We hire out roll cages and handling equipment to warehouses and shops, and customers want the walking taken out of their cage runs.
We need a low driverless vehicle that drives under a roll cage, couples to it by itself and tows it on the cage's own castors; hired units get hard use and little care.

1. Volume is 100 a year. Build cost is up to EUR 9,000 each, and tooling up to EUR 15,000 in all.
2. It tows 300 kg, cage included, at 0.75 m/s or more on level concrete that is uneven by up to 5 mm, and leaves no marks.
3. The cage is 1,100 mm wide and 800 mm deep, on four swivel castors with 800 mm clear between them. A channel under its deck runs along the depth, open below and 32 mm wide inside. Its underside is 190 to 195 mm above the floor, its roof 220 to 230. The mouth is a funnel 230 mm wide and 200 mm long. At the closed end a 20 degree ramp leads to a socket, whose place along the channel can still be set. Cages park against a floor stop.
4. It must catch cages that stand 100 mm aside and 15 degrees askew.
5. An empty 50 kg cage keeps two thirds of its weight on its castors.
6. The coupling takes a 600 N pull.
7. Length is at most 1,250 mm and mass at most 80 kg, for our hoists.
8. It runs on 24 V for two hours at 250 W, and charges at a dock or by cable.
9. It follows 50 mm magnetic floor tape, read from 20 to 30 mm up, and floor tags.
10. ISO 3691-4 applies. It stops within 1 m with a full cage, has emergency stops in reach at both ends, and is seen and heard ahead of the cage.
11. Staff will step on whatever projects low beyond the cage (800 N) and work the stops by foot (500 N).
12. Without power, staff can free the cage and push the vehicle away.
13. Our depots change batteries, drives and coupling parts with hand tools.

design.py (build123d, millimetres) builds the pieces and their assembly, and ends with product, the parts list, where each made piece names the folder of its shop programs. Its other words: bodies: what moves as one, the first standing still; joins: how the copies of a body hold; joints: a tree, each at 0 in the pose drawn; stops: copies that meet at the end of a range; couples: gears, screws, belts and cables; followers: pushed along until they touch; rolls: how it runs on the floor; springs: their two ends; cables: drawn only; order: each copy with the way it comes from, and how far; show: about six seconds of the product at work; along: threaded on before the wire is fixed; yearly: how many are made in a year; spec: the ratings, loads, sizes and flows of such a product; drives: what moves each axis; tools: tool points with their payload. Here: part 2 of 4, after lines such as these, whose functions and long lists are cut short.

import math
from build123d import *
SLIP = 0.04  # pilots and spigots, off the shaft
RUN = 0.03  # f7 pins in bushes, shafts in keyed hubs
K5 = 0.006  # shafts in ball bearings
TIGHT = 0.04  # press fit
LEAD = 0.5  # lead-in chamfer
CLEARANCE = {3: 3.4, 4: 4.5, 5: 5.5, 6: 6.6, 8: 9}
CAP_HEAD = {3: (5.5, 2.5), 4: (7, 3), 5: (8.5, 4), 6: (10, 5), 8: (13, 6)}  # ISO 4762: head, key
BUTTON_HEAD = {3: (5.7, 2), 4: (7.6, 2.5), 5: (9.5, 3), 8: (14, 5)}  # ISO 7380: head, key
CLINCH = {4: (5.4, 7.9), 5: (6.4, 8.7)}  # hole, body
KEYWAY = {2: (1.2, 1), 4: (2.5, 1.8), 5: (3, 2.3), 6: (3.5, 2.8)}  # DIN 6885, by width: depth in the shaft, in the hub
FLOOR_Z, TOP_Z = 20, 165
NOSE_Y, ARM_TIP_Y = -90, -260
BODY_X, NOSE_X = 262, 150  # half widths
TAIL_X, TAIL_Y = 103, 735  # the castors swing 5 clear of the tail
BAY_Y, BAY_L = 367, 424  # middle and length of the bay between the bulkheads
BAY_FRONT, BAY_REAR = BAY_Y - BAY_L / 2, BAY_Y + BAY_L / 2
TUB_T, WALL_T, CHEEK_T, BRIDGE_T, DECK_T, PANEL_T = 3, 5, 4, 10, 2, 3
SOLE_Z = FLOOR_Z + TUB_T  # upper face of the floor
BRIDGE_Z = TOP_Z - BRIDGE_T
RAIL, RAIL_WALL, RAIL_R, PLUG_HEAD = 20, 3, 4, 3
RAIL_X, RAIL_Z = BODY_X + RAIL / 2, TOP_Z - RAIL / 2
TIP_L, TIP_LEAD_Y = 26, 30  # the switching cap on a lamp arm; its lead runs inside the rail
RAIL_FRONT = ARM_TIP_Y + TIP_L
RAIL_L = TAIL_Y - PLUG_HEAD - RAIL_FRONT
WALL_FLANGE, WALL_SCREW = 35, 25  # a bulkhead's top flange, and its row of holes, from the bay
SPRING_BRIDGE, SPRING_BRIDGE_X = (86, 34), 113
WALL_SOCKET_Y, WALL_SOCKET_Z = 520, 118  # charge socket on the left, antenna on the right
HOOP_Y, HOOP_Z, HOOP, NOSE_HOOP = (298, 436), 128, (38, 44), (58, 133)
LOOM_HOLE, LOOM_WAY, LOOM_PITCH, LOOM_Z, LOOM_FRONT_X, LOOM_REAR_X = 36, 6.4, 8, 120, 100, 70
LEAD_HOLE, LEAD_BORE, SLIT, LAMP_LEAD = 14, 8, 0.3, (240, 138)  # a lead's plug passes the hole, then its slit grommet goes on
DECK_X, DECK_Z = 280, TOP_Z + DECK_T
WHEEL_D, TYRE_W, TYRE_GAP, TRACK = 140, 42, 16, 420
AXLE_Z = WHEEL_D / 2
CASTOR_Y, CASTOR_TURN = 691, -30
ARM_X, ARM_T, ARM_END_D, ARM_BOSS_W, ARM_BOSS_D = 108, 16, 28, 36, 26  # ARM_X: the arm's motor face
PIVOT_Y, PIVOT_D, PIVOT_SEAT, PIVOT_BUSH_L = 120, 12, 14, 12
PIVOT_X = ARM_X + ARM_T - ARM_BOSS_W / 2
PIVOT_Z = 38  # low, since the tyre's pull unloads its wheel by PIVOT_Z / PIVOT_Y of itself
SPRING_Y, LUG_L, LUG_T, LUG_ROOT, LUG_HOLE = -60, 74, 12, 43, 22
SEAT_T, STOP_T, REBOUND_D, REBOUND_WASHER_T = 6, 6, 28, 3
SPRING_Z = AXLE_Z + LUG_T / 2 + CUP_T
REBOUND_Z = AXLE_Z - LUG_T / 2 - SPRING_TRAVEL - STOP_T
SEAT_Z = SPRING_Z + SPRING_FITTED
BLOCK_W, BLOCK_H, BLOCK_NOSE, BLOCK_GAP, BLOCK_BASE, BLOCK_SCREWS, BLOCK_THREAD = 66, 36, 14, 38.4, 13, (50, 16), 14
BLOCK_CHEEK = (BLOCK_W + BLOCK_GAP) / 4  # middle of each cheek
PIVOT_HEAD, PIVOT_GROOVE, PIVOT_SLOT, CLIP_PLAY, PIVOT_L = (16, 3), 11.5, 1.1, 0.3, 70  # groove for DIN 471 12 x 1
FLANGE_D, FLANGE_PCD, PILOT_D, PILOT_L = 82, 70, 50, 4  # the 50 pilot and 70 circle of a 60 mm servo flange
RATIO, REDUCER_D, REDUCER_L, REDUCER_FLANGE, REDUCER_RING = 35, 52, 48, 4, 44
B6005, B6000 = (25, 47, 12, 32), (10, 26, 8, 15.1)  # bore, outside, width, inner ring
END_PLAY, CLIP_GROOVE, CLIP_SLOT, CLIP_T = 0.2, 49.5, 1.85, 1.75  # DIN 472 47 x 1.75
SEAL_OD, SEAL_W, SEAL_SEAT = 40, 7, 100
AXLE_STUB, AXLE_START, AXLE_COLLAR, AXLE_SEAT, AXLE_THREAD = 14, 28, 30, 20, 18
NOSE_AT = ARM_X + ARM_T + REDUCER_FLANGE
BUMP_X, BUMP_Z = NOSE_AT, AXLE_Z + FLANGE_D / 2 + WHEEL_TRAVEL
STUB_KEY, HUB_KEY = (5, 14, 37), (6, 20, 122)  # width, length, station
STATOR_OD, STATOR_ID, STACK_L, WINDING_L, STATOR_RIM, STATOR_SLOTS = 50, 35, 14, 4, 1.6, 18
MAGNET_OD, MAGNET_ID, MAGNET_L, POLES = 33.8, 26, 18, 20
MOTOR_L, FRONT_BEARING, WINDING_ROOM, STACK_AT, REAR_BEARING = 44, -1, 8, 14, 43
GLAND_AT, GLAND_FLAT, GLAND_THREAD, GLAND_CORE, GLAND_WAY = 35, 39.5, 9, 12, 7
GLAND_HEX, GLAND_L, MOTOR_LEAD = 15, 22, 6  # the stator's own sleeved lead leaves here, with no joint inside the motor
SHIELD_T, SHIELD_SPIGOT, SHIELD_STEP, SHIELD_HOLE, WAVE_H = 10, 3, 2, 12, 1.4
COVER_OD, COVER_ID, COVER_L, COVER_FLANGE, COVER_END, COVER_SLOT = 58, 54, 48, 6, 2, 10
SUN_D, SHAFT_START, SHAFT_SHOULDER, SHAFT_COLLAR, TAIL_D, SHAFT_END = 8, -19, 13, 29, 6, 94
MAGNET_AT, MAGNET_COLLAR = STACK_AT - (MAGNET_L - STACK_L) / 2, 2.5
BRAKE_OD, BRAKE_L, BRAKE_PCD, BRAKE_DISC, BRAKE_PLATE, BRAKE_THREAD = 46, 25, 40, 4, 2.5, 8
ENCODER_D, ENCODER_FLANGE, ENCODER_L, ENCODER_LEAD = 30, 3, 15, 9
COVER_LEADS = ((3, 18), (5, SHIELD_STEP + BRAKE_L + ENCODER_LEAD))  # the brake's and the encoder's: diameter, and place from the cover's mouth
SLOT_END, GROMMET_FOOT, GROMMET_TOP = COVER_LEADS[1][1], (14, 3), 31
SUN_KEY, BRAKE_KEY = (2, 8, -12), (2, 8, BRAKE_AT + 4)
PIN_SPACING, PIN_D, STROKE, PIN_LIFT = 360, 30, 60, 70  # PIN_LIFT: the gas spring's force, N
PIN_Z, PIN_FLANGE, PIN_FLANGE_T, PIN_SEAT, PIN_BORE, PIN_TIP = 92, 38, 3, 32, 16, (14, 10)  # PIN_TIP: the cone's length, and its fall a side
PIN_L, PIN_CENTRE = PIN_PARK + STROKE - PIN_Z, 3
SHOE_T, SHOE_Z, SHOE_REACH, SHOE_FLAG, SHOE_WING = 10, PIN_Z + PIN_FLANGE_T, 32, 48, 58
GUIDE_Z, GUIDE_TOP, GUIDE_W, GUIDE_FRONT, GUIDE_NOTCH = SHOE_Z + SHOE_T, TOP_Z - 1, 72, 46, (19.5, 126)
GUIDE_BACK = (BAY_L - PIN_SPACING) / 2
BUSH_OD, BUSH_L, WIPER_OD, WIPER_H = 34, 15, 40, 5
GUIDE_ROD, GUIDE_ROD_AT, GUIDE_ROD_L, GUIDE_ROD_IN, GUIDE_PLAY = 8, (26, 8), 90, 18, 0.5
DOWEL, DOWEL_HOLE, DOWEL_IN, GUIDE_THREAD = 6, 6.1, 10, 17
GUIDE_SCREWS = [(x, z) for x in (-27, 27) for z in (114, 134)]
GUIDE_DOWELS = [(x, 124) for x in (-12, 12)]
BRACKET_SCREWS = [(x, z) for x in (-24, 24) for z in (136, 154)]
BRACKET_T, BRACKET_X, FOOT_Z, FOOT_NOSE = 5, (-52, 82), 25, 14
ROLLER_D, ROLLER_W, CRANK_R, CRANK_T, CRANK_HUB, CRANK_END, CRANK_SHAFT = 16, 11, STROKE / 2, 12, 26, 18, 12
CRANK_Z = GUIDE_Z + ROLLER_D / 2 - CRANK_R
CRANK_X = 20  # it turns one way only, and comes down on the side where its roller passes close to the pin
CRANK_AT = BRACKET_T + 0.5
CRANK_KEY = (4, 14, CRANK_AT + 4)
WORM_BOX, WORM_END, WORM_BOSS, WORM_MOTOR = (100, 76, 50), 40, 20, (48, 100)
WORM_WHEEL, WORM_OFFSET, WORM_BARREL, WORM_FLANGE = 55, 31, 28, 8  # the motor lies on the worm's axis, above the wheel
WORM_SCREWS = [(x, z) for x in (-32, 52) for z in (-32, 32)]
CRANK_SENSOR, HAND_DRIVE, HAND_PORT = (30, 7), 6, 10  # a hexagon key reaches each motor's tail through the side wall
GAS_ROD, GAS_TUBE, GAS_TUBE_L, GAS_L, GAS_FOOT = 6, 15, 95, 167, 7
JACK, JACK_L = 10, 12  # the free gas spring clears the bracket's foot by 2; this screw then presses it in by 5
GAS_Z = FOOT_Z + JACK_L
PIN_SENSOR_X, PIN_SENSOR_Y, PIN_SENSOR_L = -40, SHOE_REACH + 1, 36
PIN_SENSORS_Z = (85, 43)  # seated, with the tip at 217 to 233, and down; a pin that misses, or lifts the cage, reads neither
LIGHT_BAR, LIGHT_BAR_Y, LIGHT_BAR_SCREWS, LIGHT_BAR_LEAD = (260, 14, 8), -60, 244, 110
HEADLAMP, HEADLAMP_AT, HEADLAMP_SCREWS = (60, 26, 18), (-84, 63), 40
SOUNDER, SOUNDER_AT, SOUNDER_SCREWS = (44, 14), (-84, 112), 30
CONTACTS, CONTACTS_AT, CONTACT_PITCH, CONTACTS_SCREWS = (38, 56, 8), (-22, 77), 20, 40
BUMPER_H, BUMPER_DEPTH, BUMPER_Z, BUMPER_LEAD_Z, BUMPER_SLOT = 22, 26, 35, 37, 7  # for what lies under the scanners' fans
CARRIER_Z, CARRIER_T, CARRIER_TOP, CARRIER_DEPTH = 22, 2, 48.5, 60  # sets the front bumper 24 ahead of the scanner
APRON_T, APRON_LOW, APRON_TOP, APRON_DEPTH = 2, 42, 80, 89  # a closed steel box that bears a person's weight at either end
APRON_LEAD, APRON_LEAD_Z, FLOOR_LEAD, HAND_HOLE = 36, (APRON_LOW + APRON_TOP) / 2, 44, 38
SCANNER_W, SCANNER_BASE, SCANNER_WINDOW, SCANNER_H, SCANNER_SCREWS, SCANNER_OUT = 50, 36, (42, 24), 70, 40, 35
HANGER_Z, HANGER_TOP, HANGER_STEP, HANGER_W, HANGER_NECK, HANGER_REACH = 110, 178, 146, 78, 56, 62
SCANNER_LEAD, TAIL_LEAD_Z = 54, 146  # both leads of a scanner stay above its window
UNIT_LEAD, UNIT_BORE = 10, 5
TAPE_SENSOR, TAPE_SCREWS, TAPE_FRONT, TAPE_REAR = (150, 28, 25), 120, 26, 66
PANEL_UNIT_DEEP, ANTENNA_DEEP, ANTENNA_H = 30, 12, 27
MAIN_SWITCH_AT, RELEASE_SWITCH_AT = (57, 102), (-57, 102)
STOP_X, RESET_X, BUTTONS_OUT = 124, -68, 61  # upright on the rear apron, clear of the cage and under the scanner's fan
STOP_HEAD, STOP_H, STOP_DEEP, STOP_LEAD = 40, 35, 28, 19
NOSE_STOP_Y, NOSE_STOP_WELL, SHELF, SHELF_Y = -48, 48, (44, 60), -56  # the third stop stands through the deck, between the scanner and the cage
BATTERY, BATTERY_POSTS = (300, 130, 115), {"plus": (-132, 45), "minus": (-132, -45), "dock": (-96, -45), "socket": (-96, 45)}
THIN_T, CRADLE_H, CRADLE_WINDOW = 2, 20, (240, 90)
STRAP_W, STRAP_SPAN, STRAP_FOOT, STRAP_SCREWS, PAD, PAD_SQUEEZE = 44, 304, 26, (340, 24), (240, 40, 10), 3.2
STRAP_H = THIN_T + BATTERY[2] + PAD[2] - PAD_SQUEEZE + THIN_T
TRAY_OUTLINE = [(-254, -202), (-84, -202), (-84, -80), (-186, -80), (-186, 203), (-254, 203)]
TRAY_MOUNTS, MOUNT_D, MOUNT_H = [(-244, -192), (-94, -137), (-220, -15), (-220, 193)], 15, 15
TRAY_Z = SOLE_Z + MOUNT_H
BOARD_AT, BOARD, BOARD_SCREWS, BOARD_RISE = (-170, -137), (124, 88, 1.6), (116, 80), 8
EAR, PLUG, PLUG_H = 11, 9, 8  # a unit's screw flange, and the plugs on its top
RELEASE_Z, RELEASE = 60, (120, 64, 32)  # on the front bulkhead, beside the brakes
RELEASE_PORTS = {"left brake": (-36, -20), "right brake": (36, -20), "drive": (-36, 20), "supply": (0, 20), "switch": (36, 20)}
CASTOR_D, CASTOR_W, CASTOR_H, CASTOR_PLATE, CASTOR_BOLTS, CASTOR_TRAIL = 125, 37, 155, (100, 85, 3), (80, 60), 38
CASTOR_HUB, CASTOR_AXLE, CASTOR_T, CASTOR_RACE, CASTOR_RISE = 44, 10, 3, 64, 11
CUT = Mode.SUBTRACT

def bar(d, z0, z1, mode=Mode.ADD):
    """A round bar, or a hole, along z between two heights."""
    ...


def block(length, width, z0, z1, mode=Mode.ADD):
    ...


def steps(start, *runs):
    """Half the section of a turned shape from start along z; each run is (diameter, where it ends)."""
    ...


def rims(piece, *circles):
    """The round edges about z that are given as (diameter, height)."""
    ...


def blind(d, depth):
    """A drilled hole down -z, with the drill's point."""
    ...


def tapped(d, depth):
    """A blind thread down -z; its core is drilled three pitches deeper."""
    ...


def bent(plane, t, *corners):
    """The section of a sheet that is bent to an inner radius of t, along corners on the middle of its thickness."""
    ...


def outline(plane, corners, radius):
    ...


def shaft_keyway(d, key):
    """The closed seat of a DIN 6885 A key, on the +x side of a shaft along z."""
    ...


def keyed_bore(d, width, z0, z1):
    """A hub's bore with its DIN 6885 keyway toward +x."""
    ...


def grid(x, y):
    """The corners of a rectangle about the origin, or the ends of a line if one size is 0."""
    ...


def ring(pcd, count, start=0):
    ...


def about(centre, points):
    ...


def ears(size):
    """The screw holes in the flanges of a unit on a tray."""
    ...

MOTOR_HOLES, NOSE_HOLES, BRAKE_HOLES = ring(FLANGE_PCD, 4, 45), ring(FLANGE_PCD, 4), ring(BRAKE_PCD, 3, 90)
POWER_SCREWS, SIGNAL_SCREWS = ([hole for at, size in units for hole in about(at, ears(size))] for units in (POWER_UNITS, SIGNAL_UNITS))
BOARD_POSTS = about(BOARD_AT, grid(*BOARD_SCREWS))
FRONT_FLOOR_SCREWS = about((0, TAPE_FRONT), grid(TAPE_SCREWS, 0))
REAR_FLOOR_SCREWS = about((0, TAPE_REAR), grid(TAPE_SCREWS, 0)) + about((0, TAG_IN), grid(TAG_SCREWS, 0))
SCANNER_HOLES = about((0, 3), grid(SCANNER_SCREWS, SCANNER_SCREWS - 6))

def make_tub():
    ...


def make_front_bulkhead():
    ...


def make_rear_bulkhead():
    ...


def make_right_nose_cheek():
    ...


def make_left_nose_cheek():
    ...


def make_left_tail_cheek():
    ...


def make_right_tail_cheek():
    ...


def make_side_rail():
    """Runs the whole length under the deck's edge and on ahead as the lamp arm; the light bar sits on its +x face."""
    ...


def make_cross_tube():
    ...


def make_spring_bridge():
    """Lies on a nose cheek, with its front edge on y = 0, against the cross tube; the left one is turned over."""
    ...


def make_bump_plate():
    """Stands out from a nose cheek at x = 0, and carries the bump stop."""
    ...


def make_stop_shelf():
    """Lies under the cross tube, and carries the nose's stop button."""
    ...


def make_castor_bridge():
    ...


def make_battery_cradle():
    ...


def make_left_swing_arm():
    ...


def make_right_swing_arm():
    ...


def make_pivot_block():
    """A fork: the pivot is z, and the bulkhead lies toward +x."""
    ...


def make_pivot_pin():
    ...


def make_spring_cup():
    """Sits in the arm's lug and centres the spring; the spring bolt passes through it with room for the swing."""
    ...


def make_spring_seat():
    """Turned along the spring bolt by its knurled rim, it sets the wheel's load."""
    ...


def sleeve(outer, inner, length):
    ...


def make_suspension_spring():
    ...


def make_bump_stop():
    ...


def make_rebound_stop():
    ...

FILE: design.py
def make_rotor_shaft():
    seat, front, rear = B6000[0] + K5, FRONT_BEARING + B6000[2], REAR_BEARING + B6000[2] + 1
    magnet_end = MAGNET_AT + MAGNET_L + 1
    with BuildPart() as shaft:
        revolve(steps(SHAFT_START, (SUN_D - 0.02, FRONT_BEARING - 1), (seat, front), (SHAFT_SHOULDER, MAGNET_AT - MAGNET_COLLAR), (SHAFT_COLLAR, MAGNET_AT),
                      (MAGNET_ID - RUN, magnet_end), (SHAFT_SHOULDER, REAR_BEARING), (seat, rear), (TAIL_D - 0.02, SHAFT_END)))
        chamfer(rims(shaft, (SUN_D, SHAFT_START), (seat, FRONT_BEARING - 1), (MAGNET_ID, magnet_end), (seat, rear), (TAIL_D, SHAFT_END)), LEAD)
        extrude(shaft_keyway(SUN_D, SUN_KEY), SUN_D, mode=CUT)
        extrude(shaft_keyway(TAIL_D, BRAKE_KEY), TAIL_D, mode=CUT)
    return shaft.part


def cover_slot(width, x, mouth):
    """From mouth to the encoder's lead, on the plane at x."""
    with BuildSketch(Plane.YZ.offset(x)) as slot:
        with Locations((0, mouth)):
            Rectangle(width, SLOT_END - mouth, align=(Align.CENTER, Align.MIN))
        with Locations((0, SLOT_END)):
            Circle(width / 2)
    return slot.sketch


def make_motor_cover():
    """Its slot is open at the mouth, so it slides on past the brake's and the encoder's leads without moving them."""
    with BuildPart() as cover:
        revolve(steps(0, (FLANGE_D, COVER_FLANGE), (COVER_OD, COVER_L)))
        bar(COVER_ID, 0, COVER_L - COVER_END, CUT)
        chamfer(rims(cover, (FLANGE_D, 0), (FLANGE_D, COVER_FLANGE), (COVER_ID, 0), (COVER_OD, COVER_L)), LEAD)
        with Locations(*MOTOR_HOLES):
            bar(CLEARANCE[5], 0, COVER_FLANGE, CUT)
        extrude(cover_slot(COVER_SLOT, 0, 0), FLANGE_D, mode=CUT)
    return cover.part


def make_lead_grommet():
    """Lies on the brake, takes both leads straight out and closes the cover's slot; its foot stays under the cover's wall."""
    (width, height), seat = GROMMET_FOOT, BRAKE_OD / 2
    with BuildPart() as grommet:
        extrude(cover_slot(width, seat, SHIELD_STEP), height)
        extrude(cover_slot(COVER_SLOT + TIGHT, seat, SHIELD_STEP), GROMMET_TOP - seat)
        for d, z in COVER_LEADS:
            with Locations(Plane.YZ * Pos(0, z)):
                bar(d, seat, GROMMET_TOP, CUT)
    return grommet.part


# Hitch


def make_hitch_housing():
    """Guides the pin. Heights are from the floor."""
    notch_y, notch_z = GUIDE_NOTCH
    with BuildPart() as housing:
        with Locations((0, (GUIDE_FRONT - GUIDE_BACK) / 2)):
            block(GUIDE_W, GUIDE_FRONT + GUIDE_BACK, GUIDE_Z, GUIDE_TOP)
        with Locations((0, (notch_y + GUIDE_FRONT) / 2)):
            block(GUIDE_W, GUIDE_FRONT - notch_y, GUIDE_Z, notch_z, CUT)  # crank and roller pass here
        revolve(steps(GUIDE_Z, (BUSH_OD, GUIDE_TOP - WIPER_H), (WIPER_OD, GUIDE_TOP)), mode=CUT)
        chamfer(rims(housing, (BUSH_OD, GUIDE_Z), (WIPER_OD, GUIDE_TOP)), LEAD)
        with Locations(Location((*GUIDE_ROD_AT, GUIDE_Z), (180, 0, 0))):
            bar(GUIDE_ROD, 0, -GUIDE_ROD_IN, CUT)
            blind(GUIDE_ROD - 0.2, GUIDE_ROD_IN + 2)
        with Locations(Plane.XZ.offset(GUIDE_BACK)):
            with Locations(*GUIDE_SCREWS):
                tapped(8, GUIDE_THREAD)
            with Locations(*GUIDE_DOWELS):
                bar(DOWEL, 0, -DOWEL_IN, CUT)
                blind(DOWEL - 0.2, DOWEL_IN + 2)
        with Locations(Plane((0, GUIDE_FRONT, 0), (-1, 0, 0), (0, 1, 0))):
            with Locations(*BRACKET_SCREWS):
                tapped(6, BLOCK_THREAD)
    return housing.part


def make_hitch_pin():
    """Hollow from below for its gas spring, which only pushes on the bore's floor."""
    seat = PIN_SEAT + TIGHT
    with BuildPart() as pin:
        revolve(steps(0, (PIN_FLANGE, PIN_FLANGE_T), (seat, PIN_FLANGE_T + SHOE_T - 0.5), (PIN_D - RUN, PIN_L)))
        chamfer(rims(pin, (PIN_D, PIN_L)), PIN_TIP[0], PIN_TIP[1], reference=pin.faces().filter_by(GeomType.CYLINDER).sort_by(Axis.Z)[-1])
        chamfer(rims(pin, (PIN_FLANGE, 0), (seat, PIN_FLANGE_T + SHOE_T - 0.5)), LEAD)
        bar(PIN_BORE, 0, GAS_Z + GAS_L - PIN_Z, CUT)
        with Locations((0, 0, PIN_L)):  # the 60 degree centre that it is turned and ground on
            Cone(0, PIN_CENTRE / 2, PIN_CENTRE / 2 / math.tan(math.radians(30)), align=(Align.CENTER, Align.CENTER, Align.MAX), mode=CUT)
    return pin.part


def make_hitch_shoe():
    """The crank's roller runs on its front edge, and the two pin sensors read its tail."""
    side, back = SHOE_REACH, -PIN_FLANGE / 2 - 5
    with BuildPart() as shoe:
        extrude(outline(Plane.XY, [(SHOE_WING, side), (-SHOE_FLAG, side), (-SHOE_FLAG, side - 16), (back, back), (side, back), (SHOE_WING, side - 16)], 5), SHOE_T)
        bar(PIN_SEAT, 0, SHOE_T, CUT)
        chamfer(rims(shoe, (PIN_SEAT, 0)), LEAD)
        with Locations(GUIDE_ROD_AT):
            bar(GUIDE_ROD + GUIDE_PLAY, 0, SHOE_T, CUT)
    return shoe.part


def make_hitch_bracket():
    """Hangs on the housing, carries the gear motor and reaches under the pin as the gas spring's foot."""
    (left, right), mid, neck = BRACKET_X, GUIDE_FRONT + BRACKET_T / 2, GUIDE_W / 2
    heel, shoulder = GUIDE_FRONT - 22, CRANK_Z + WORM_BOX[1] / 2 + 2
    face = Plane.XZ.offset(-GUIDE_FRONT)
    with BuildPart() as bracket:
        extrude(bent(Plane.YZ.offset(left), BRACKET_T, (heel, FOOT_Z + BRACKET_T / 2), (mid, FOOT_Z + BRACKET_T / 2), (mid, shoulder)), right - left, dir=(1, 0, 0))
        with BuildSketch(face) as head:
            Polygon((left, shoulder), (right, shoulder), (neck, GUIDE_TOP - 1), (-neck, GUIDE_TOP - 1), align=None)
            fillet(head.vertices().group_by(Axis.Y)[-1], 5)
        extrude(amount=-BRACKET_T)
        with BuildSketch(Plane.XY.offset(FOOT_Z)) as foot:
            Polygon((right, heel), (left, heel), (-FOOT_NOSE, -FOOT_NOSE), (FOOT_NOSE, -FOOT_NOSE), align=None)
            fillet(foot.vertices().group_by(Axis.Y)[0], 5)
        extrude(amount=BRACKET_T)
        with BuildSketch(face):
            with Locations(*BRACKET_SCREWS, *about((CRANK_X, CRANK_Z), WORM_SCREWS)):
                Circle(CLEARANCE[6] / 2)
            with Locations((CRANK_X, CRANK_Z)):
                Circle(WORM_BOSS / 2 + 0.2)
            with Locations(*[(PIN_SENSOR_X, z) for z in PIN_SENSORS_Z]):
                Circle(8 / 2)  # M8 x 1
        extrude(amount=-BRACKET_T, mode=CUT)
        bar(JACK, FOOT_Z, FOOT_Z + BRACKET_T, CUT)  # M10; the gas spring stands loose on this screw's flat tip, and finds its own line
    return bracket.part


def make_crank():
    with BuildPart() as crank:
        with BuildSketch():
            with BuildLine():
                lean = math.degrees(math.acos((CRANK_HUB - CRANK_END) / 2 / CRANK_R))
                hub = CenterArc((0, 0), CRANK_HUB / 2, lean, 360 - 2 * lean)
                end = CenterArc((CRANK_R, 0), CRANK_END / 2, -lean, 2 * lean)
                Line(hub @ 0, end @ 1)
                Line(hub @ 1, end @ 0)
            make_face()
            with Locations((CRANK_R, 0)):
                Circle(6 / 2, mode=CUT)
        extrude(amount=CRANK_T)
        keyed_bore(CRANK_SHAFT, CRANK_KEY[0], 0, CRANK_T)
        with Locations(Plane.YZ * Pos(0, CRANK_T / 2)):
            bar(5, 0, -CRANK_HUB, CUT)  # M5, for the set screw
    return crank.part


# Battery and electrics


def make_battery_strap():
    leg, end, top = STRAP_SPAN / 2 + THIN_T / 2, STRAP_SPAN / 2 + STRAP_FOOT, STRAP_H - THIN_T / 2
    with BuildPart() as strap:
        extrude(bent(Plane.XZ, THIN_T, (-end, THIN_T / 2), (-leg, THIN_T / 2), (-leg, top), (leg, top), (leg, THIN_T / 2), (end, THIN_T / 2)), STRAP_W / 2, both=True)
        with Locations(*grid(*STRAP_SCREWS)):
            bar(CLEARANCE[6], 0, THIN_T, CUT)
    return strap.part


def make_battery_pad():
    with BuildPart() as pad:
        with BuildSketch():
            RectangleRounded(*PAD[:2], 4)
        extrude(amount=PAD[2])
    return pad.part


def tray(nuts, posts=()):
    with BuildPart() as plate:
        extrude(outline(Plane.XY, TRAY_OUTLINE, 5), THIN_T, dir=(0, 0, 1))
        for d, places in ((CLEARANCE[4], TRAY_MOUNTS), (CLINCH[4][0], nuts), (4.2, posts)):
            for place in places:
                with Locations(place):
                    bar(d, 0, THIN_T, CUT)
    return plate.part


def make_power_tray():
    return tray(POWER_SCREWS)


def make_signal_tray():
    return tray(SIGNAL_SCREWS, BOARD_POSTS)


def make_hitch_and_lamp_board():
    with BuildPart() as board:
        with BuildSketch():
            RectangleRounded(*BOARD[:2], 2)
            with Locations(*grid(*BOARD_SCREWS)):
                Circle(3.2 / 2, mode=CUT)
        extrude(amount=BOARD[2])
    return board.part


# Standard parts


def hexagon(across, z):
    with BuildSketch(Plane.XY.offset(z)) as section:
        RegularPolygon(across / 2, 6, major_radius=False)
    return section.sketch


def make_cap_screw(d, length):
    head, key = CAP_HEAD[d]
    with BuildPart() as screw:
        revolve(steps(-length, (d, 0), (head, d)))
        chamfer(rims(screw, (d, -length), (head, d)), 0.1 * d)
        extrude(hexagon(key, d), -0.55 * d, mode=CUT)
    return screw.part


def make_button_screw(d, length):
    head, key = BUTTON_HEAD[d]
    with BuildPart() as screw:
        with BuildSketch(Plane.XZ):
            with BuildLine():
                Polyline((0.2 * head, 0.55 * d), (0, 0.55 * d), (0, -length), (0.39 * d, -length), (d / 2, 0.11 * d - length), (d / 2, 0), (head / 2, 0), (head / 2, 0.08 * d))
                RadiusArc((0.2 * head, 0.55 * d), (head / 2, 0.08 * d), 0.6 * head)
            make_face()
        revolve()
        extrude(hexagon(key, 0.55 * d), -0.35 * d, mode=CUT)
    return screw.part


def make_set_screw(d, length):
    with BuildPart() as screw:
        bar(d, 0, -length)
        chamfer(rims(screw, (d, -length)), 0.12 * d)
        extrude(hexagon(d / 2, 0), -0.45 * d, mode=CUT)
    return screw.part


def make_spring_bolt():
    with BuildPart() as bolt:
        bar(8, 0, -120)
        chamfer(rims(bolt, (8, -120)), 0.6)
        extrude(hexagon(13, 0), 5.3)
    return bolt.part


def make_nut(d, across, height):
    with BuildPart() as nut:
        bar(across / math.cos(math.radians(30)), 0, height)
        chamfer(nut.edges().filter_by(GeomType.CIRCLE), 0.06 * across)
        extrude(hexagon(across, 0), height, mode=Mode.INTERSECT)
        bar(d, 0, height, CUT)
    return nut.part


def make_clinch_nut(d):
    with BuildPart() as nut:
        revolve(steps(-0.9, (CLINCH[d][0], 0), (CLINCH[d][1], 2)))
        bar(d, -0.9, 2, CUT)
    return nut.part


def make_dowel(d, length):
    with BuildPart() as pin:
        bar(d, 0, length)
        chamfer(pin.edges().filter_by(GeomType.CIRCLE), 0.1 * d)
    return pin.part


def make_key(key):
    """DIN 6885 A."""
    with BuildPart() as piece:
        with BuildSketch():
            SlotOverall(key[1], key[0])
        extrude(amount=key[0])
        chamfer(piece.faces().filter_by(Axis.Z).edges(), 0.06 * key[0])
    return piece.part


def make_inner_ring(bearing):
    bore, _, width, shoulder = bearing
    with BuildPart() as inner:
        add(sleeve(shoulder, bore, width))
        chamfer(rims(inner, (bore, 0), (bore, width)), 0.3)
    return inner.part


def make_outer_ring(bearing):
    """With the balls, cage and seals."""
    _, outside, width, shoulder = bearing
    with BuildPart() as outer:
        add(sleeve(outside, shoulder + 0.4, width))
        chamfer(rims(outer, (outside, 0), (outside, width)), 0.3)
    return outer.part


def make_wave_washer():
    def crest(radius):
        rise = (WAVE_H - 0.3) / 2
        return Edge.make_spline([(radius * math.cos(a), radius * math.sin(a), rise + rise * math.cos(3 * a)) for a in (math.radians(10 * i) for i in range(36))], periodic=True)

    with BuildPart() as washer:
        extrude(Face.make_surface_from_curves(crest(10.7), crest(12.8)), amount=0.3, dir=(0, 0, 1))
    return washer.part


def make_bore_circlip():
    with BuildPart() as clip:
        with BuildSketch():
            Circle(CLIP_GROOVE / 2)
            with Locations((0, -0.9)):
                Circle(CLIP_GROOVE / 2 - 3.5, mode=CUT)
            with Locations(*about((0, -20.7), grid(12.4, 0))):
                Circle(3)
                Circle(1.25, mode=CUT)
            Rectangle(7.3, CLIP_GROOVE, align=(Align.CENTER, Align.MAX), mode=CUT)
        extrude(amount=CLIP_T)
    return clip.part


def make_shaft_circlip():
    with BuildPart() as clip:
        with BuildSketch():
            with Locations((0, 0.4)):
                Circle(PIVOT_GROOVE / 2 + 1.4)
            with Locations(*about((0, -6.7), grid(6.7, 0))):
                Circle(1.8)
                Circle(0.85, mode=CUT)
            Circle(PIVOT_GROOVE / 2, mode=CUT)
            Rectangle(3.3, PIVOT_D, align=(Align.CENTER, Align.MAX), mode=CUT)
        extrude(amount=1)
    return clip.part


def lip_seal(bore, outside, width):
    """The air side lies on z = 0."""
    r, rim = bore / 2, outside / 2
    with BuildPart() as seal:
        with BuildSketch(Plane.XZ):
            with BuildLine():
                Polyline((rim - 0.5, 0), (rim, 0.5), (rim, width - 0.5), (rim - 0.5, width), (rim - 1.8, width), (rim - 1.8, 0.3 * width), (r + 2, 0.3 * width), (r + 2.4, 0.85 * width),
                         (r + 1.5, 0.95 * width), (r, 0.72 * width), (r + 1.2, 0.3 * width), (r, 0.1 * width), (r + 1.5, 0), close=True)
            make_face()
        revolve()
    return seal.part


def make_axle_seal():
    return lip_seal(B6005[0], SEAL_OD + TIGHT, SEAL_W)


def make_pin_wiper():
    return lip_seal(PIN_D, WIPER_OD + TIGHT, WIPER_H)


def make_pin_bush():
    with BuildPart() as bush:
        add(sleeve(BUSH_OD + TIGHT, PIN_D, BUSH_L))
        chamfer(bush.edges().filter_by(GeomType.CIRCLE), 0.4)
    return bush.part


def make_pivot_bush():
    with BuildPart() as bush:
        revolve(steps(1 - PIVOT_BUSH_L, (PIVOT_SEAT + TIGHT, 0), (20, 1)))
        bar(PIVOT_D, -PIVOT_BUSH_L, 1, CUT)
        chamfer(rims(bush, (PIVOT_SEAT + TIGHT, 1 - PIVOT_BUSH_L), (PIVOT_D, 1)), 0.4)
    return bush.part


def make_grommet(hole, bore, panel, ways=1):
    """The panel lies from z = 0 down; ways: the rows of cables that it takes. Each row is slit to the rim, so that it goes over leads that have their plugs on."""
    flange, lip = hole + (4 if hole > 10 else 3), hole + 1.6
    with BuildPart() as grommet:
        revolve(steps(-panel - 2, (lip, -panel), (hole, 0), (flange, 2)))
        chamfer(rims(grommet, (lip, -panel - 2)), 1)
        fillet(rims(grommet, (flange, 2)), 1)
        with GridLocations(LOOM_PITCH, LOOM_PITCH, ways, ways):
            bar(bore, -panel - 2, 2, CUT)
        with Locations(((flange - LOOM_PITCH * (ways - 1)) / 2, 0)):
            with GridLocations(0, LOOM_PITCH, 1, ways):
                block(flange, SLIT, -panel - 2, 2, CUT)
    return grommet.part


def make_rail_bush():
    with BuildPart() as bush:
        revolve(steps(-RAIL, (UNIT_LEAD + TIGHT, 0), (UNIT_LEAD + 3, 2)))
        fillet(rims(bush, (UNIT_LEAD + 3, 2)), 1)
        bar(UNIT_BORE, -RAIL, 2, CUT)
        with Locations((UNIT_LEAD / 2, 0)):
            block(UNIT_LEAD, SLIT, -RAIL, 2, CUT)
    return bush.part


def make_motor_gland():
    """It is screwed in over the lead, which stays still, and its dome nut then grips the sleeve."""
    with BuildPart() as gland:
        revolve(steps(-8, (12, 6), (GLAND_HEX - 0.5, GLAND_L)))
        fillet(rims(gland, (GLAND_HEX - 0.5, GLAND_L)), 3.5)
        extrude(hexagon(GLAND_HEX, 0), 4)
        extrude(hexagon(GLAND_HEX, 6), 8)
        bar(MOTOR_LEAD + 0.2, -8, GLAND_L, CUT)
    return gland.part


def make_hole_plug():
    """The sheet lies from z = 0 down."""
    with BuildPart() as plug:
        revolve(steps(-APRON_T - 3, (HAND_HOLE + 1, -APRON_T), (HAND_HOLE, 0), (HAND_HOLE + 5, 1.6)))
        chamfer(rims(plug, (HAND_HOLE + 1, -APRON_T - 3), (HAND_HOLE + 5, 1.6)), 1)
        bar(HAND_HOLE - 2.4, -APRON_T - 3, 0, CUT)
    return plug.part


def tube_plug(head, edge):
    """A head of the rail's own section, on a hollow shank that grips inside it."""
    inside = RAIL - 2 * RAIL_WALL + TIGHT
    with BuildPart() as plug:
        with BuildSketch():
            RectangleRounded(RAIL, RAIL, RAIL_R)
        extrude(amount=head)
        fillet(plug.faces().sort_by(Axis.Z)[-1].edges(), edge)
        with BuildSketch():
            RectangleRounded(inside, inside, RAIL_R - RAIL_WALL)
            Rectangle(inside - 3.6, inside - 3.6, mode=CUT)
        extrude(amount=-11)
    return plug.part


def make_rail_plug():
    return tube_plug(PLUG_HEAD, 1.2)


def make_tip_bumper():
    """It trips within 3 of travel, and gives 15 more."""
    with BuildPart() as cap:
        add(tube_plug(TIP_L, 3))
        bar(12, 5, TIP_L - 3, CUT)  # the switching chamber
    return cap.part


def make_mount_plate():
    with BuildPart() as plate:
        revolve(steps(0, (MOUNT_D - 0.6, 1.5), (6.2, 5)))
        bar(4, 0, 4, CUT)
    return plate.part


def make_mount_rubber():
    with BuildPart() as rubber:
        bar(MOUNT_D, 1.5, MOUNT_H - 1.5)
        bar(6.24, 0, 5.02, CUT)
        bar(6.24, MOUNT_H - 5.02, MOUNT_H, CUT)
    return rubber.part


def make_cable_hoop():
    """Stands on a wall at z = 0; the loom runs through along x."""
    with BuildPart() as hoop:
        with BuildSketch(Plane.YZ):
            with Locations((0, HOOP[1] / 2)):
                RectangleRounded(*HOOP, 4)
            with Locations((0, HOOP[1] / 2 + 2.5)):
                RectangleRounded(HOOP[0] - 4, HOOP[1] - 9, 3, mode=CUT)
        extrude(amount=5, both=True)
        bar(4, 0, 6, CUT)
    return hoop.part


# Castor


def make_castor_plate():
    length, width, t = CASTOR_PLATE
    floor = t + CASTOR_RISE + CASTOR_T
    with BuildPart() as plate:
        with BuildSketch():
            RectangleRounded(length, width, 2.5 * t)
            with Locations(*grid(*CASTOR_BOLTS)):
                Circle(CLEARANCE[8] / 2, mode=CUT)
        extrude(amount=-t)
        with Locations((0, 0, -t)):
            Cone(0.46 * CASTOR_RACE, 0.36 * CASTOR_RACE, 0.45 * CASTOR_RISE, align=(Align.CENTER, Align.CENTER, Align.MAX))  # upper ball race
        revolve(steps(-floor - 3.2, (CASTOR_AXLE + 8, -floor - 0.2), (CASTOR_AXLE + 2, -t)))  # king pin, riveted under the fork
    return plate.part


def make_castor_fork():
    """The wheel trails at -x."""
    top, axle = -CASTOR_PLATE[2] - CASTOR_RISE, CASTOR_D / 2 - CASTOR_H
    with BuildPart() as fork:
        with BuildSketch(Plane.YZ):
            with Locations((0, top - CASTOR_H)):
                RectangleRounded(CASTOR_HUB + 2 * CASTOR_T, 2 * CASTOR_H, 2.5 * CASTOR_T)
                RectangleRounded(CASTOR_HUB, 2 * CASTOR_H - 2 * CASTOR_T, 1.5 * CASTOR_T, mode=CUT)
        extrude(amount=CASTOR_D, both=True)
        with BuildSketch(Plane.XZ):
            with Locations((-CASTOR_TRAIL, axle)):
                Circle(1.3 * CASTOR_AXLE)
            with Locations((0, top - CASTOR_RISE / 2)):
                Rectangle(CASTOR_RACE, CASTOR_RISE)
            make_hull()
        extrude(amount=CASTOR_D, both=True, mode=Mode.INTERSECT)
        with Locations((0, 0, top)):
            Cone(CASTOR_RACE / 2, 0.46 * CASTOR_RACE, 0.54 * CASTOR_RISE, align=(Align.CENTER, Align.CENTER, Align.MIN))  # lower ball race
        bar(CASTOR_AXLE + 2.2, top - CASTOR_RISE, 0, CUT)
        with Locations(Plane.XZ * Pos(-CASTOR_TRAIL, axle)):
            bar(CASTOR_AXLE, -CASTOR_HUB / 2 - 11, CASTOR_HUB / 2 + 11)
        for side in (-1, 1):  # bolt head and nut
            with BuildSketch(Plane((-CASTOR_TRAIL, side * (CASTOR_HUB / 2 + CASTOR_T), axle), (1, 0, 0), (0, side, 0))):
                RegularPolygon(0.8 * CASTOR_AXLE, 6, major_radius=False)
            extrude(amount=0.65 * CASTOR_AXLE)
    return fork.part


def make_castor_wheel():
    half = CASTOR_W / 2
    with BuildPart() as wheel:
        with Locations(Plane.XZ * Pos(-CASTOR_TRAIL, CASTOR_D / 2 - CASTOR_H)):
            bar(CASTOR_D, -half, half)
            fillet(wheel.edges().filter_by(GeomType.CIRCLE), 0.16 * CASTOR_W)
            for side in (-1, 1):
                bar(0.76 * CASTOR_D, side * half, side * (half - 1), CUT)
                bar(0.66 * CASTOR_D, side * half, side * 0.4 * half, CUT)
            bar(22, 0.2 - CASTOR_HUB / 2, CASTOR_HUB / 2 - 0.2)
            bar(CASTOR_AXLE + 0.2, -CASTOR_HUB, CASTOR_HUB, CUT)
    return wheel.part


# Bought parts of a drive


def make_reducer_case():
    with BuildPart() as case:
        revolve(steps(-PILOT_L, (PILOT_D - SLIP, 0), (FLANGE_D, REDUCER_FLANGE), (REDUCER_D - SLIP, REDUCER_L)))
        chamfer(rims(case, (PILOT_D, -PILOT_L), (REDUCER_D, REDUCER_L)), LEAD)
        revolve(steps(-PILOT_L, (14.2, 2), (REDUCER_RING, REDUCER_L - 10), (25, REDUCER_L)), mode=CUT)
        with Locations(*NOSE_HOLES):
            bar(CLEARANCE[5], 0, REDUCER_FLANGE, CUT)
    return case.part


def make_reducer_sun():
    with BuildPart() as sun:
        revolve(steps(-10, (14, 4), (11, 14)))
        keyed_bore(SUN_D, SUN_KEY[0], -10, 3.5)
    return sun.part


def make_reducer_carrier():
    """Both stages, with their planets, and the hollow output."""
    with BuildPart() as carrier:
        revolve(steps(15, (REDUCER_RING - 2, 19), (11, 31), (REDUCER_RING - 2, 37.5), (24.8, REDUCER_L)))
        for z, turn in ((4, 0), (20, 60)):
            with Locations(*ring(27.4, 3, turn)):
                bar(16, z, z + 10)
                bar(6, z - 1, z + 11)
        keyed_bore(AXLE_STUB, STUB_KEY[0], 31.5, REDUCER_L)
    return carrier.part


def make_stator_stack():
    with BuildPart() as stack:
        add(sleeve(STATOR_OD, STATOR_ID, STACK_L))
        with PolarLocations(STATOR_ID / 2, STATOR_SLOTS):
            block(2.4, 1.2, 0, STACK_L, CUT)
    return stack.part


def make_stator_windings():
    outer, inner = STATOR_OD - 2 * STATOR_RIM, STATOR_ID + 2.6
    with BuildPart() as windings:
        for z, way in ((0, -1), (STACK_L, 1)):
            bar(outer, z, z + way * WINDING_L)
            bar(inner, z, z + way * WINDING_L, CUT)
            with PolarLocations((outer + inner) / 4, STATOR_SLOTS):
                block(outer - inner, 0.8, z + way, z + way * WINDING_L, CUT)
    return windings.part


def make_rotor_magnets():
    with BuildPart() as rotor:
        add(sleeve(MAGNET_OD, MAGNET_ID, MAGNET_L))
        with PolarLocations(MAGNET_OD / 2, POLES):
            block(4, 0.5, 0, MAGNET_L, CUT)
    return rotor.part


def make_brake_body():
    low = BRAKE_DISC + BRAKE_PLATE + 0.1
    with BuildPart() as body:
        bar(BRAKE_OD, low, BRAKE_L)
        chamfer(rims(body, (BRAKE_OD, BRAKE_L)), 0.4)
        bar(11.5, 0, BRAKE_L, CUT)
        with Locations(*BRAKE_HOLES):
            bar(5, 0, low)
            bar(3.2, 0, BRAKE_L, CUT)
    return body.part


def make_brake_plate():
    with BuildPart() as plate:
        bar(BRAKE_OD - 1, BRAKE_DISC, BRAKE_DISC + BRAKE_PLATE)
        bar(11.5, 0, BRAKE_L, CUT)
        with Locations(*BRAKE_HOLES):
            bar(5.4, 0, BRAKE_L, CUT)
    return plate.part


def make_brake_disc():
    with BuildPart() as disc:
        revolve(steps(0, (BRAKE_PCD - 7, BRAKE_DISC), (10.5, 8)))
        keyed_bore(TAIL_D, BRAKE_KEY[0], 0, 8)
    return disc.part


def make_encoder_body():
    with BuildPart() as body:
        revolve(steps(0, (BRAKE_OD, ENCODER_FLANGE), (ENCODER_D, ENCODER_L)))
        chamfer(rims(body, (ENCODER_D, ENCODER_L)), 1)
        revolve(steps(0, (10.2, 7), (25, 10), (10.2, ENCODER_L - 1.5)), mode=CUT)
        with Locations(*BRAKE_HOLES):
            bar(3.2, 0, ENCODER_FLANGE, CUT)
    return body.part


def make_encoder_disc():
    with BuildPart() as disc:
        revolve(steps(2, (10, 8), (24, 9), (10, 12)))
        bar(TAIL_D + 0.02, 2, 12, CUT)
    return disc.part

# Bought parts of a hitch


def make_hitch_gearbox():
    """A worm gear motor; it seats on z = 0 and its shaft points to +z."""
    length, width, height = WORM_BOX
    with BuildPart() as gearbox:
        with BuildSketch():
            with Locations((length / 2 - WORM_END, 0)):
                RectangleRounded(length, width, 6)
        extrude(amount=-height)
        chamfer(gearbox.faces().sort_by(Axis.Z)[0].edges(), 4)
        with Locations(Plane.YZ * Pos(WORM_OFFSET, -height / 2)):
            bar(WORM_BARREL, -WORM_END, length - WORM_END)
            bar(WORM_MOTOR[0], length - WORM_END - WORM_FLANGE, length - WORM_END)
        bar(WORM_BOSS, 0, 2)
        revolve(steps(5 - height, (CRANK_SHAFT + 0.1, -32), (WORM_WHEEL + 1, -18), (CRANK_SHAFT + 0.1, 2)), mode=CUT)
        with Locations(*WORM_SCREWS):
            bar(6, 0, -12, CUT)
    return gearbox.part


def make_hitch_motor():
    d, length = WORM_MOTOR
    with BuildPart() as motor:
        revolve(steps(0, (d, length - 4), (18, length)))
        fillet(rims(motor, (d, length - 4)), 5)
        extrude(hexagon(HAND_DRIVE, length), -8, mode=CUT)  # the socket in the armature's end
    return motor.part


def make_crank_sensor():
    """On the gearbox's back, over the end of its output shaft."""
    d, height = CRANK_SENSOR
    with BuildPart() as sensor:
        bar(d, -WORM_BOX[2], -WORM_BOX[2] - height)
        chamfer(rims(sensor, (d, -WORM_BOX[2] - height)), 1)
    return sensor.part


def make_hitch_shaft():
    end = CRANK_AT + CRANK_T
    with BuildPart() as shaft:
        revolve(steps(5.2 - WORM_BOX[2], (CRANK_SHAFT - 0.02, -31.8), (WORM_WHEEL, -18.2), (CRANK_SHAFT - 0.02, end)))  # with the worm wheel
        chamfer(rims(shaft, (CRANK_SHAFT, end)), LEAD)
        extrude(shaft_keyway(CRANK_SHAFT, CRANK_KEY), CRANK_SHAFT, mode=CUT)
    return shaft.part


def make_roller_stud():
    with BuildPart() as stud:
        revolve(steps(-10, (6, 0), (12, 0.9), (9, ROLLER_W + 1.1), (12, ROLLER_W + 2)))
        extrude(hexagon(4, ROLLER_W + 2), -4, mode=CUT)
    return stud.part


def make_roller():
    return sleeve(ROLLER_D, 9.06, ROLLER_W)


def make_gas_spring_tube():
    with BuildPart() as tube:
        bar(GAS_TUBE, GAS_L - GAS_TUBE_L, GAS_L)
        chamfer(tube.edges().filter_by(GeomType.CIRCLE), 0.8)
        revolve(steps(GAS_L - GAS_TUBE_L, (GAS_ROD + 0.06, GAS_L - GAS_TUBE_L + 5), (12.1, GAS_L - 10)), mode=CUT)
    return tube.part


def make_gas_spring_rod():
    piston = GAS_L - GAS_TUBE_L + 10
    with BuildPart() as rod:
        revolve(steps(0, (12, GAS_FOOT), (GAS_ROD, piston), (12, piston + 8)))
    return rod.part


def make_barrel_sensor(d, length):
    """Its face lies on z = 0."""
    with BuildPart() as sensor:
        revolve(steps(0, (d - 1.5, 0.5), (d, length - 4), (d - 2.5, length)))
    return sensor.part


# Lamps, sensors and controls: each seats on z = 0


def lead_neck(hole, lead):
    """The neck on a unit's back that grips its lead and takes it through the panel."""
    bar(hole - 1, -PANEL_T - 2, 0)
    bar(lead + 0.2, -PANEL_T - 2, 0, CUT)


def make_light_bar():
    length, width, height = LIGHT_BAR
    with BuildPart() as lamp:
        with BuildSketch():
            RectangleRounded(length, width, 3)
        extrude(amount=3)
        block(length - 28, width, 3, height)
        fillet(lamp.edges().group_by(Axis.Z)[-1], 4)
        with Locations(*grid(LIGHT_BAR_SCREWS, 0)):
            bar(CLEARANCE[3], 0, 3, CUT)
    return lamp.part


def make_headlamp_body():
    length, width, depth = HEADLAMP
    with BuildPart() as body:
        with BuildSketch():
            RectangleRounded(length, width, 8)
        extrude(amount=depth - 2)
        with BuildSketch(Plane.XY.offset(depth - 2)):
            RectangleRounded(length - 5, width - 5, 5.5)
        extrude(amount=-3, mode=CUT)
        lead_neck(UNIT_LEAD, 3)
        with Locations(*grid(HEADLAMP_SCREWS, 0)):
            bar(4, 0, 7, CUT)
    return body.part


def make_headlamp_lens():
    length, width, depth = HEADLAMP
    with BuildPart() as lens:
        with BuildSketch(Plane.XY.offset(depth - 5)):
            RectangleRounded(length - 5, width - 5, 5.5)
        extrude(amount=5)
        fillet(lens.edges().group_by(Axis.Z)[-1], 1.8)
    return lens.part


def make_sounder():
    d, depth = SOUNDER
    with BuildPart() as sounder:
        bar(d, 0, depth)
        fillet(rims(sounder, (d, depth)), 3)
        with Locations((0, 0), *ring(14, 6), *ring(26, 12)):
            bar(3, depth - 3, depth, CUT)
        lead_neck(UNIT_LEAD, 3)
        with Locations(*grid(SOUNDER_SCREWS, 0)):
            bar(4, 0, 7, CUT)
    return sounder.part


def make_contact_block():
    with BuildPart() as body:
        with BuildSketch():
            RectangleRounded(*CONTACTS[:2], 3)
        extrude(amount=CONTACTS[2])
        lead_neck(LEAD_HOLE, 6)
        with Locations(*grid(0, CONTACTS_SCREWS)):
            bar(4, 0, 7, CUT)
        with Locations(*grid(CONTACT_PITCH, 0)):
            add(make_charging_contact(), mode=CUT)
    return body.part


def make_charging_contact():
    """Its foot is moulded into the block."""
    with BuildPart() as strip:
        block(12, CONTACTS[1] - 4, 2, 4)
        block(8, CONTACTS[1] - 4, 4, CONTACTS[2] + 5)
        chamfer(strip.edges().group_by(Axis.Z)[-1], 1.5)
    return strip.part


def make_bumper(length, screws, lead_x):
    with BuildPart() as edge:
        block(length, BUMPER_H, 0, BUMPER_DEPTH)
        fillet(edge.edges().group_by(Axis.Z)[-1].filter_by(Axis.X), BUMPER_H / 2 - 1)
        with Locations(Plane.YZ * Pos(0, BUMPER_DEPTH - BUMPER_H / 2)):
            bar(12, 3 - length / 2, length / 2 - 3, CUT)  # the switching chamber
        with Locations((lead_x, BUMPER_LEAD_Z - BUMPER_Z)):
            lead_neck(BUMPER_SLOT, 3)
        with Locations(*[(x, 0) for x in screws]):
            bar(4, 0, 7, CUT)
    return edge.part


def make_scanner_body():
    """It looks toward +y; its foot is on z = 0."""
    d, height = SCANNER_WINDOW
    with BuildPart() as body:
        with BuildSketch():
            RectangleRounded(SCANNER_W, SCANNER_W, 4)
        extrude(amount=SCANNER_BASE)
        chamfer(body.edges().group_by(Axis.Z)[-1], 2)
        bar(d + 2, SCANNER_BASE + height, SCANNER_H)
        fillet(rims(body, (d + 2, SCANNER_H)), 3)
        bar(d - 20, SCANNER_BASE, SCANNER_BASE + height)
        with Locations(*SCANNER_HOLES):
            bar(3, 0, 7, CUT)
    return body.part


def make_scanner_window():
    return sleeve(SCANNER_WINDOW[0], SCANNER_WINDOW[0] - 4, SCANNER_WINDOW[1])


def plugs(ports, z):
    with Locations(*ports):
        block(PLUG, PLUG, z, z + PLUG_H)


def make_floor_sensor(size, screws):
    with BuildPart() as sensor:
        block(*size[:2], 0, size[2])
        chamfer(sensor.edges().group_by(Axis.Z)[-1], 2)
        plugs([(size[0] / 4, 0)], size[2])
        with Locations(*grid(screws, 0)):
            bar(4, 0, 7, CUT)
    return sensor.part


def make_stop_button_body():
    with BuildPart() as body:
        revolve(steps(-13, (22, 0), (29.5, 9)))
        fillet(rims(body, (29.5, 9)), 1.2)
        bar(18.3, 3, 9, CUT)
    return body.part


def make_stop_button_head():
    with BuildPart() as head:
        revolve(steps(8.2, (18, 17), (STOP_HEAD, STOP_H)))
        fillet(rims(head, (STOP_HEAD, STOP_H)), 7)
        fillet(rims(head, (STOP_HEAD, 17)), 1.5)
    return head.part


def make_stop_button_contacts():
    """Potted on the body with their lead: no terminal is bare, and nothing clips on."""
    with BuildPart() as contacts:
        bar(20, -STOP_DEEP, -13)
        chamfer(rims(contacts, (20, -STOP_DEEP)), 1)
    return contacts.part


def make_panel_nut():
    with BuildPart() as nut:
        bar(29, -8, -2)
        bar(22, -8, -2, CUT)
        with PolarLocations(29 / 2, 12):
            bar(2.9, -8, -2, CUT)
    return nut.part


def panel_unit(height):
    """The bezel and the threaded barrel of a device for a 22 mm hole."""
    with BuildPart() as unit:
        revolve(steps(-PANEL_UNIT_DEEP, (20, -14), (22, 0), (30, height)))
        fillet(rims(unit, (30, height)), 2)
    return unit.part


def make_rotary_switch():
    with BuildPart() as switch:
        add(panel_unit(6))
        bar(22, 6, 11)
        block(7, 28, 11, 22)
        fillet(switch.edges().group_by(Axis.Z)[-1], 2)
    return switch.part


def make_reset_button():
    with BuildPart() as button:
        add(panel_unit(9))
        bar(22, 9, 11)
    return button.part


def make_charge_socket():
    with BuildPart() as socket:
        add(panel_unit(5))
        bar(17, -8, 5, CUT)
        with Locations(*ring(9, 3, 90)):
            bar(2.5, -8, 1)
    return socket.part


def make_antenna():
    with BuildPart() as antenna:
        revolve(steps(-ANTENNA_DEEP, (22, 0), (34, ANTENNA_H)))
        fillet(rims(antenna, (34, ANTENNA_H)), 10)
    return antenna.part


# Battery and the units on the trays


def make_battery():
    with BuildPart() as pack:
        block(*BATTERY[:2], 0, BATTERY[2])
        fillet(pack.edges().filter_by(Axis.Z), 6)
        chamfer(pack.edges().group_by(Axis.Z)[-1], 2)
        with Locations(*BATTERY_POSTS.values()):
            block(16, 16, BATTERY[2], BATTERY[2] + 12)
    return pack.part


def make_unit(size, ports, can=False, fins=0):
    """A case between two screw flanges, with its plugs on top."""
    length, width, height = size
    with BuildPart() as unit:
        with BuildSketch():
            RectangleRounded(length, width, 3)
            with Locations(*ears(size)):
                Circle(CLEARANCE[4] / 2, mode=CUT)
        extrude(amount=3)
        with BuildSketch():
            RectangleRounded(length - 2 * EAR, width, width / 2 - 1 if can else 2)
        extrude(amount=height)
        chamfer(unit.edges().group_by(Axis.Z)[-1], 1)
        if fins:
            with GridLocations(0, 5, 1, fins):
                block(length, 2.5, height - 10, height, CUT)
        plugs(ports.values(), height)
    return unit.part


# Places. Of two copies, the first is the left or the front one
SIDES = (-1, 1)
FLIP, HALF_TURN = Rot(180, 0, 0), Rot(0, 0, 180)
ENDS = FRONT, REAR = Pos(0, NOSE_Y, 0), Pos(0, TAIL_Y, 0) * HALF_TURN
BULKHEADS = Pos(0, BAY_FRONT, 0), Pos(0, BAY_REAR, 0) * HALF_TURN
HITCHES = [wall * Pos(0, GUIDE_BACK, 0) for wall in BULKHEADS]
BAY = Pos(0, BAY_Y, 0)
TRAYS = POWER_TRAY, SIGNAL_TRAY = BAY * Pos(0, 0, TRAY_Z), BAY * HALF_TURN * Pos(0, 0, TRAY_Z)
UNITS_Z = Pos(0, 0, THIN_T)


def facing(origin, x, z):
    return Plane(origin, x, z).location


def outward(side, x, y=0, z=AXLE_Z):
    """At x from the middle, with z pointing to that side and x to the rear."""
    return facing((side * x, y, z), (0, 1, 0), (side, 0, 0))


def inward(side, x, y=0, z=AXLE_Z):
    return outward(side, x, y, z) * FLIP


def ahead(x, z, y=0):
    """On a cross wall, with z pointing to -y."""
    return facing((x, y, z), (1, 0, 0), (0, -1, 0))


def behind(x, z, y=0):
    return ahead(x, z, y) * FLIP


def axles(station):
    return [outward(side, NOSE_AT + station) for side in SIDES]


def motors(station):
    return [inward(side, ARM_X - station) for side in SIDES]


def springs(z):
    return [Pos(side * ARM_X, SPRING_Y, z) for side in SIDES]


def hitches(x, y, z):
    return [hitch * Pos(x, y, z) for hitch in HITCHES]


def key_seat(d, key):
    return facing((d / 2 - KEYWAY[key[0]][0], 0, key[2]), (0, 0, 1), (1, 0, 0))


def each(places, *offsets):
    return [place * (offset if isinstance(offset, Location) else Pos(*offset)) for place in places for offset in offsets]


REDUCERS = axles(-REDUCER_FLANGE)
MOTOR_GLANDS = each(motors(GLAND_AT), Plane.YZ.offset(GLAND_FLAT).location)
COVERS = motors(MOTOR_L + SHIELD_T)
PIVOTS = [inward(side, PIVOT_X + BLOCK_W / 2, PIVOT_Y, PIVOT_Z) for side in SIDES]
GEARBOXES = each(HITCHES, ahead(CRANK_X, CRANK_Z, GUIDE_FRONT + BRACKET_T))
CRANK_SHAFTS = each(GEARBOXES, Rot(0, 0, 90))
CRANKS = each(CRANK_SHAFTS, (0, 0, CRANK_AT))
ROLLERS = each(CRANKS, (CRANK_R, 0, CRANK_T))
CASTORS = [Pos(side * TRACK / 2, CASTOR_Y, BRIDGE_Z) for side in SIDES]
FORKS = each(CASTORS, Rot(0, 0, CASTOR_TURN - 90))
CASTOR_AXLES = each(FORKS, ahead(-CASTOR_TRAIL, CASTOR_D / 2 - CASTOR_H))
CAGE_SENSORS = each(BULKHEADS, Pos(0, 1 - WALL_SCREW, DECK_Z - 0.5) * FLIP)
PIN_SENSORS = each(HITCHES, *[behind(PIN_SENSOR_X, z, PIN_SENSOR_Y) for z in PIN_SENSORS_Z])
SCANNERS = each(ENDS, Pos(0, -SCANNER_OUT, HANGER_TOP - PANEL_T) * FLIP)
SHELF_Z = TOP_Z - RAIL - CHEEK_T
REAR_STOPS = each([REAR], *[(x, -BUTTONS_OUT, APRON_TOP) for x in (-STOP_X, STOP_X)])
NOSE_STOP = Pos(0, NOSE_STOP_Y, SHELF_Z + CHEEK_T)
STOP_BUTTONS = [*REAR_STOPS, NOSE_STOP]
TIPS = [ahead(side * RAIL_X, RAIL_Z, RAIL_FRONT) for side in SIDES]
RESET_BUTTON = REAR * Pos(RESET_X, -BUTTONS_OUT, APRON_TOP)
MAIN_SWITCH, RELEASE_SWITCH = REAR * ahead(*MAIN_SWITCH_AT), REAR * ahead(*RELEASE_SWITCH_AT)
RELEASE_UNIT = BULKHEADS[0] * ahead(0, RELEASE_Z, -WALL_T)
BUMPERS = FRONT * ahead(0, BUMPER_Z, -CARRIER_DEPTH), REAR * ahead(0, BUMPER_Z, -APRON_DEPTH)
CHARGE_SOCKET, ANTENNA = (outward(side, BODY_X, WALL_SOCKET_Y, WALL_SOCKET_Z) for side in SIDES)
LIGHT_BARS = [outward(side, BODY_X + RAIL, LIGHT_BAR_Y, RAIL_Z) for side in SIDES]
HOOPS = [inward(side, BODY_X - TUB_T, y, HOOP_Z) for side in SIDES for y in HOOP_Y]
NOSE_HOOPS = [inward(side, NOSE_X - CHEEK_T, *NOSE_HOOP) for side in SIDES]
MOUNTS = each(TRAYS, *[(x, y, -MOUNT_H) for x, y in TRAY_MOUNTS])
UNIT_SCREWS = each([POWER_TRAY], *POWER_SCREWS) + each([SIGNAL_TRAY], *SIGNAL_SCREWS)
TAPE_SENSORS = [FRONT * Pos(0, TAPE_FRONT, SOLE_Z), REAR * Pos(0, TAPE_REAR, SOLE_Z)]
SENSOR_SCREWS = each([FRONT], *FRONT_FLOOR_SCREWS) + each([REAR], *REAR_FLOOR_SCREWS)

if __name__ == "__main__":
    def copies(piece, places):
        return [place * piece for place in places]

    m3x6, m4x5, m4x8, m5x8 = (make_button_screw(*size) for size in ((3, 6), (4, 5), (4, 8), (5, 8)))
    clinch_nut = make_clinch_nut(4)
    assembly = Compound(children=[
        BAY * Pos(0, 0, FLOOR_Z) * make_tub(),  # Tub-1
        BULKHEADS[0] * make_front_bulkhead(),  # Front bulkhead-1
        BULKHEADS[1] * make_rear_bulkhead(),  # Rear bulkhead-1
        FRONT * Pos(-NOSE_X, PANEL_T, 0) * make_left_nose_cheek(),  # Left nose cheek-1
        FRONT * Pos(NOSE_X, PANEL_T, 0) * make_right_nose_cheek(),  # Right nose cheek-1
        REAR * Pos(TAIL_X, PANEL_T, 0) * make_left_tail_cheek(),  # Left tail cheek-1
        REAR * Pos(-TAIL_X, PANEL_T, 0) * make_right_tail_cheek(),  # Right tail cheek-1
        *copies(make_side_rail(), [facing((side * RAIL_X, RAIL_FRONT, RAIL_Z), (side, 0, 0), (0, 1, 0)) for side in SIDES]),  # Side rail
        facing((0, NOSE_Y + RAIL / 2, RAIL_Z), (0, 0, -1), (1, 0, 0)) * make_cross_tube(),  # Cross tube-1
        *copies(make_spring_bridge(), [Pos(-SPRING_BRIDGE_X, NOSE_Y + RAIL, TOP_Z) * Rot(0, 180, 0), Pos(SPRING_BRIDGE_X, NOSE_Y + RAIL, BRIDGE_Z)]),  # Spring bridge
        *copies(make_bump_plate(), [turn * Pos(NOSE_X - CHEEK_T, 0, BUMP_Z + STOP_T) for turn in (HALF_TURN, Pos())]),  # Bump plate
        Pos(0, SHELF_Y, SHELF_Z) * make_stop_shelf(),  # Stop shelf-1
        Pos(0, CASTOR_Y, BRIDGE_Z) * make_castor_bridge(),  # Castor bridge-1
        BAY * Pos(0, 0, SOLE_Z) * make_battery_cradle(),  # Battery cradle-1
        *copies(make_rail_plug(), [behind(side * RAIL_X, RAIL_Z, RAIL_FRONT + RAIL_L) for side in SIDES]),  # Rail plug
        *copies(make_tip_bumper(), TIPS),  # Tip bumper
        *copies(make_grommet(UNIT_LEAD, UNIT_BORE, RAIL_WALL), [inward(side, BODY_X, TIP_LEAD_Y, RAIL_Z) for side in SIDES]),  # Rail grommet
        *copies(make_grommet(LOOM_HOLE, LOOM_WAY, WALL_T, ways=3), [wall * behind(side * x, LOOM_Z) for wall, x in zip(BULKHEADS, (LOOM_FRONT_X, LOOM_REAR_X)) for side in SIDES]),  # Loom grommet
        *copies(make_grommet(LEAD_HOLE, LEAD_BORE, WALL_T), [BULKHEADS[0] * behind(side * LAMP_LEAD[0], LAMP_LEAD[1]) for side in SIDES]),  # Lamp grommet
        *copies(make_rail_bush(), each(LIGHT_BARS, Pos(LIGHT_BAR_LEAD, 0, -RAIL) * FLIP) + [FRONT * ahead(side * SCANNER_LEAD, RAIL_Z) for side in SIDES]),  # Rail bush
        *copies(make_cable_hoop(), HOOPS + NOSE_HOOPS),  # Cable hoop
        *copies(m4x8, each(HOOPS, Pos(0, 0, -TUB_T) * FLIP) + each(NOSE_HOOPS, Pos(0, 0, -CHEEK_T) * FLIP)),  # Hoop screw
        RELEASE_UNIT * make_unit(RELEASE, RELEASE_PORTS),  # Brake release unit-1
        *copies(m4x8, each([RELEASE_UNIT], *[(x, y, 3) for x, y in ears(RELEASE)])),  # Release unit screw

        outward(-1, ARM_X) * make_left_swing_arm(),  # Left swing arm-1
        outward(1, ARM_X) * make_right_swing_arm(),  # Right swing arm-1
        *copies(make_pivot_bush(), [place for side in SIDES for place in (outward(side, ARM_X + ARM_T, PIVOT_Y, PIVOT_Z), inward(side, ARM_X + ARM_T - ARM_BOSS_W, PIVOT_Y, PIVOT_Z))]),  # Pivot bush
        *copies(make_pivot_block(), each(PIVOTS, (0, 0, BLOCK_W / 2))),  # Pivot block
        *copies(make_pivot_pin(), PIVOTS),  # Pivot pin
        *copies(make_shaft_circlip(), each(PIVOTS, (0, 0, BLOCK_W + CLIP_PLAY))),  # Pivot circlip
        *copies(make_set_screw(5, 8), each(PIVOTS, facing((-BLOCK_NOSE, 0, BLOCK_W / 2 - BLOCK_CHEEK), (0, 1, 0), (-1, 0, 0)))),  # Pivot set screw
        *copies(make_cap_screw(6, 16), [BULKHEADS[0] * behind(*at) for side in SIDES for at in about((side * PIVOT_X, PIVOT_Z), grid(*BLOCK_SCREWS))]),  # Pivot block screw
        *copies(make_spring_cup(), springs(AXLE_Z + LUG_T / 2)),  # Spring cup
        *copies(make_suspension_spring(), springs(SPRING_Z)),  # Suspension spring
        *copies(make_spring_seat(), springs(SEAT_Z)),  # Spring seat
        *copies(make_bump_stop(), [Pos(side * BUMP_X, 0, BUMP_Z) for side in SIDES]),  # Bump stop
        *copies(make_rebound_stop(), springs(REBOUND_Z)),  # Rebound stop
        *copies(sleeve(REBOUND_D, 9, REBOUND_WASHER_T), springs(REBOUND_Z - REBOUND_WASHER_T)),  # Rebound washer
        *copies(make_spring_bolt(), each(springs(REBOUND_Z - REBOUND_WASHER_T), FLIP)),  # Spring bolt
        *copies(make_nut(8, 13, 4), each(springs(0), (0, 0, SEAT_Z + SEAT_T), (0, 0, BRIDGE_Z - 4))),  # Lock nut
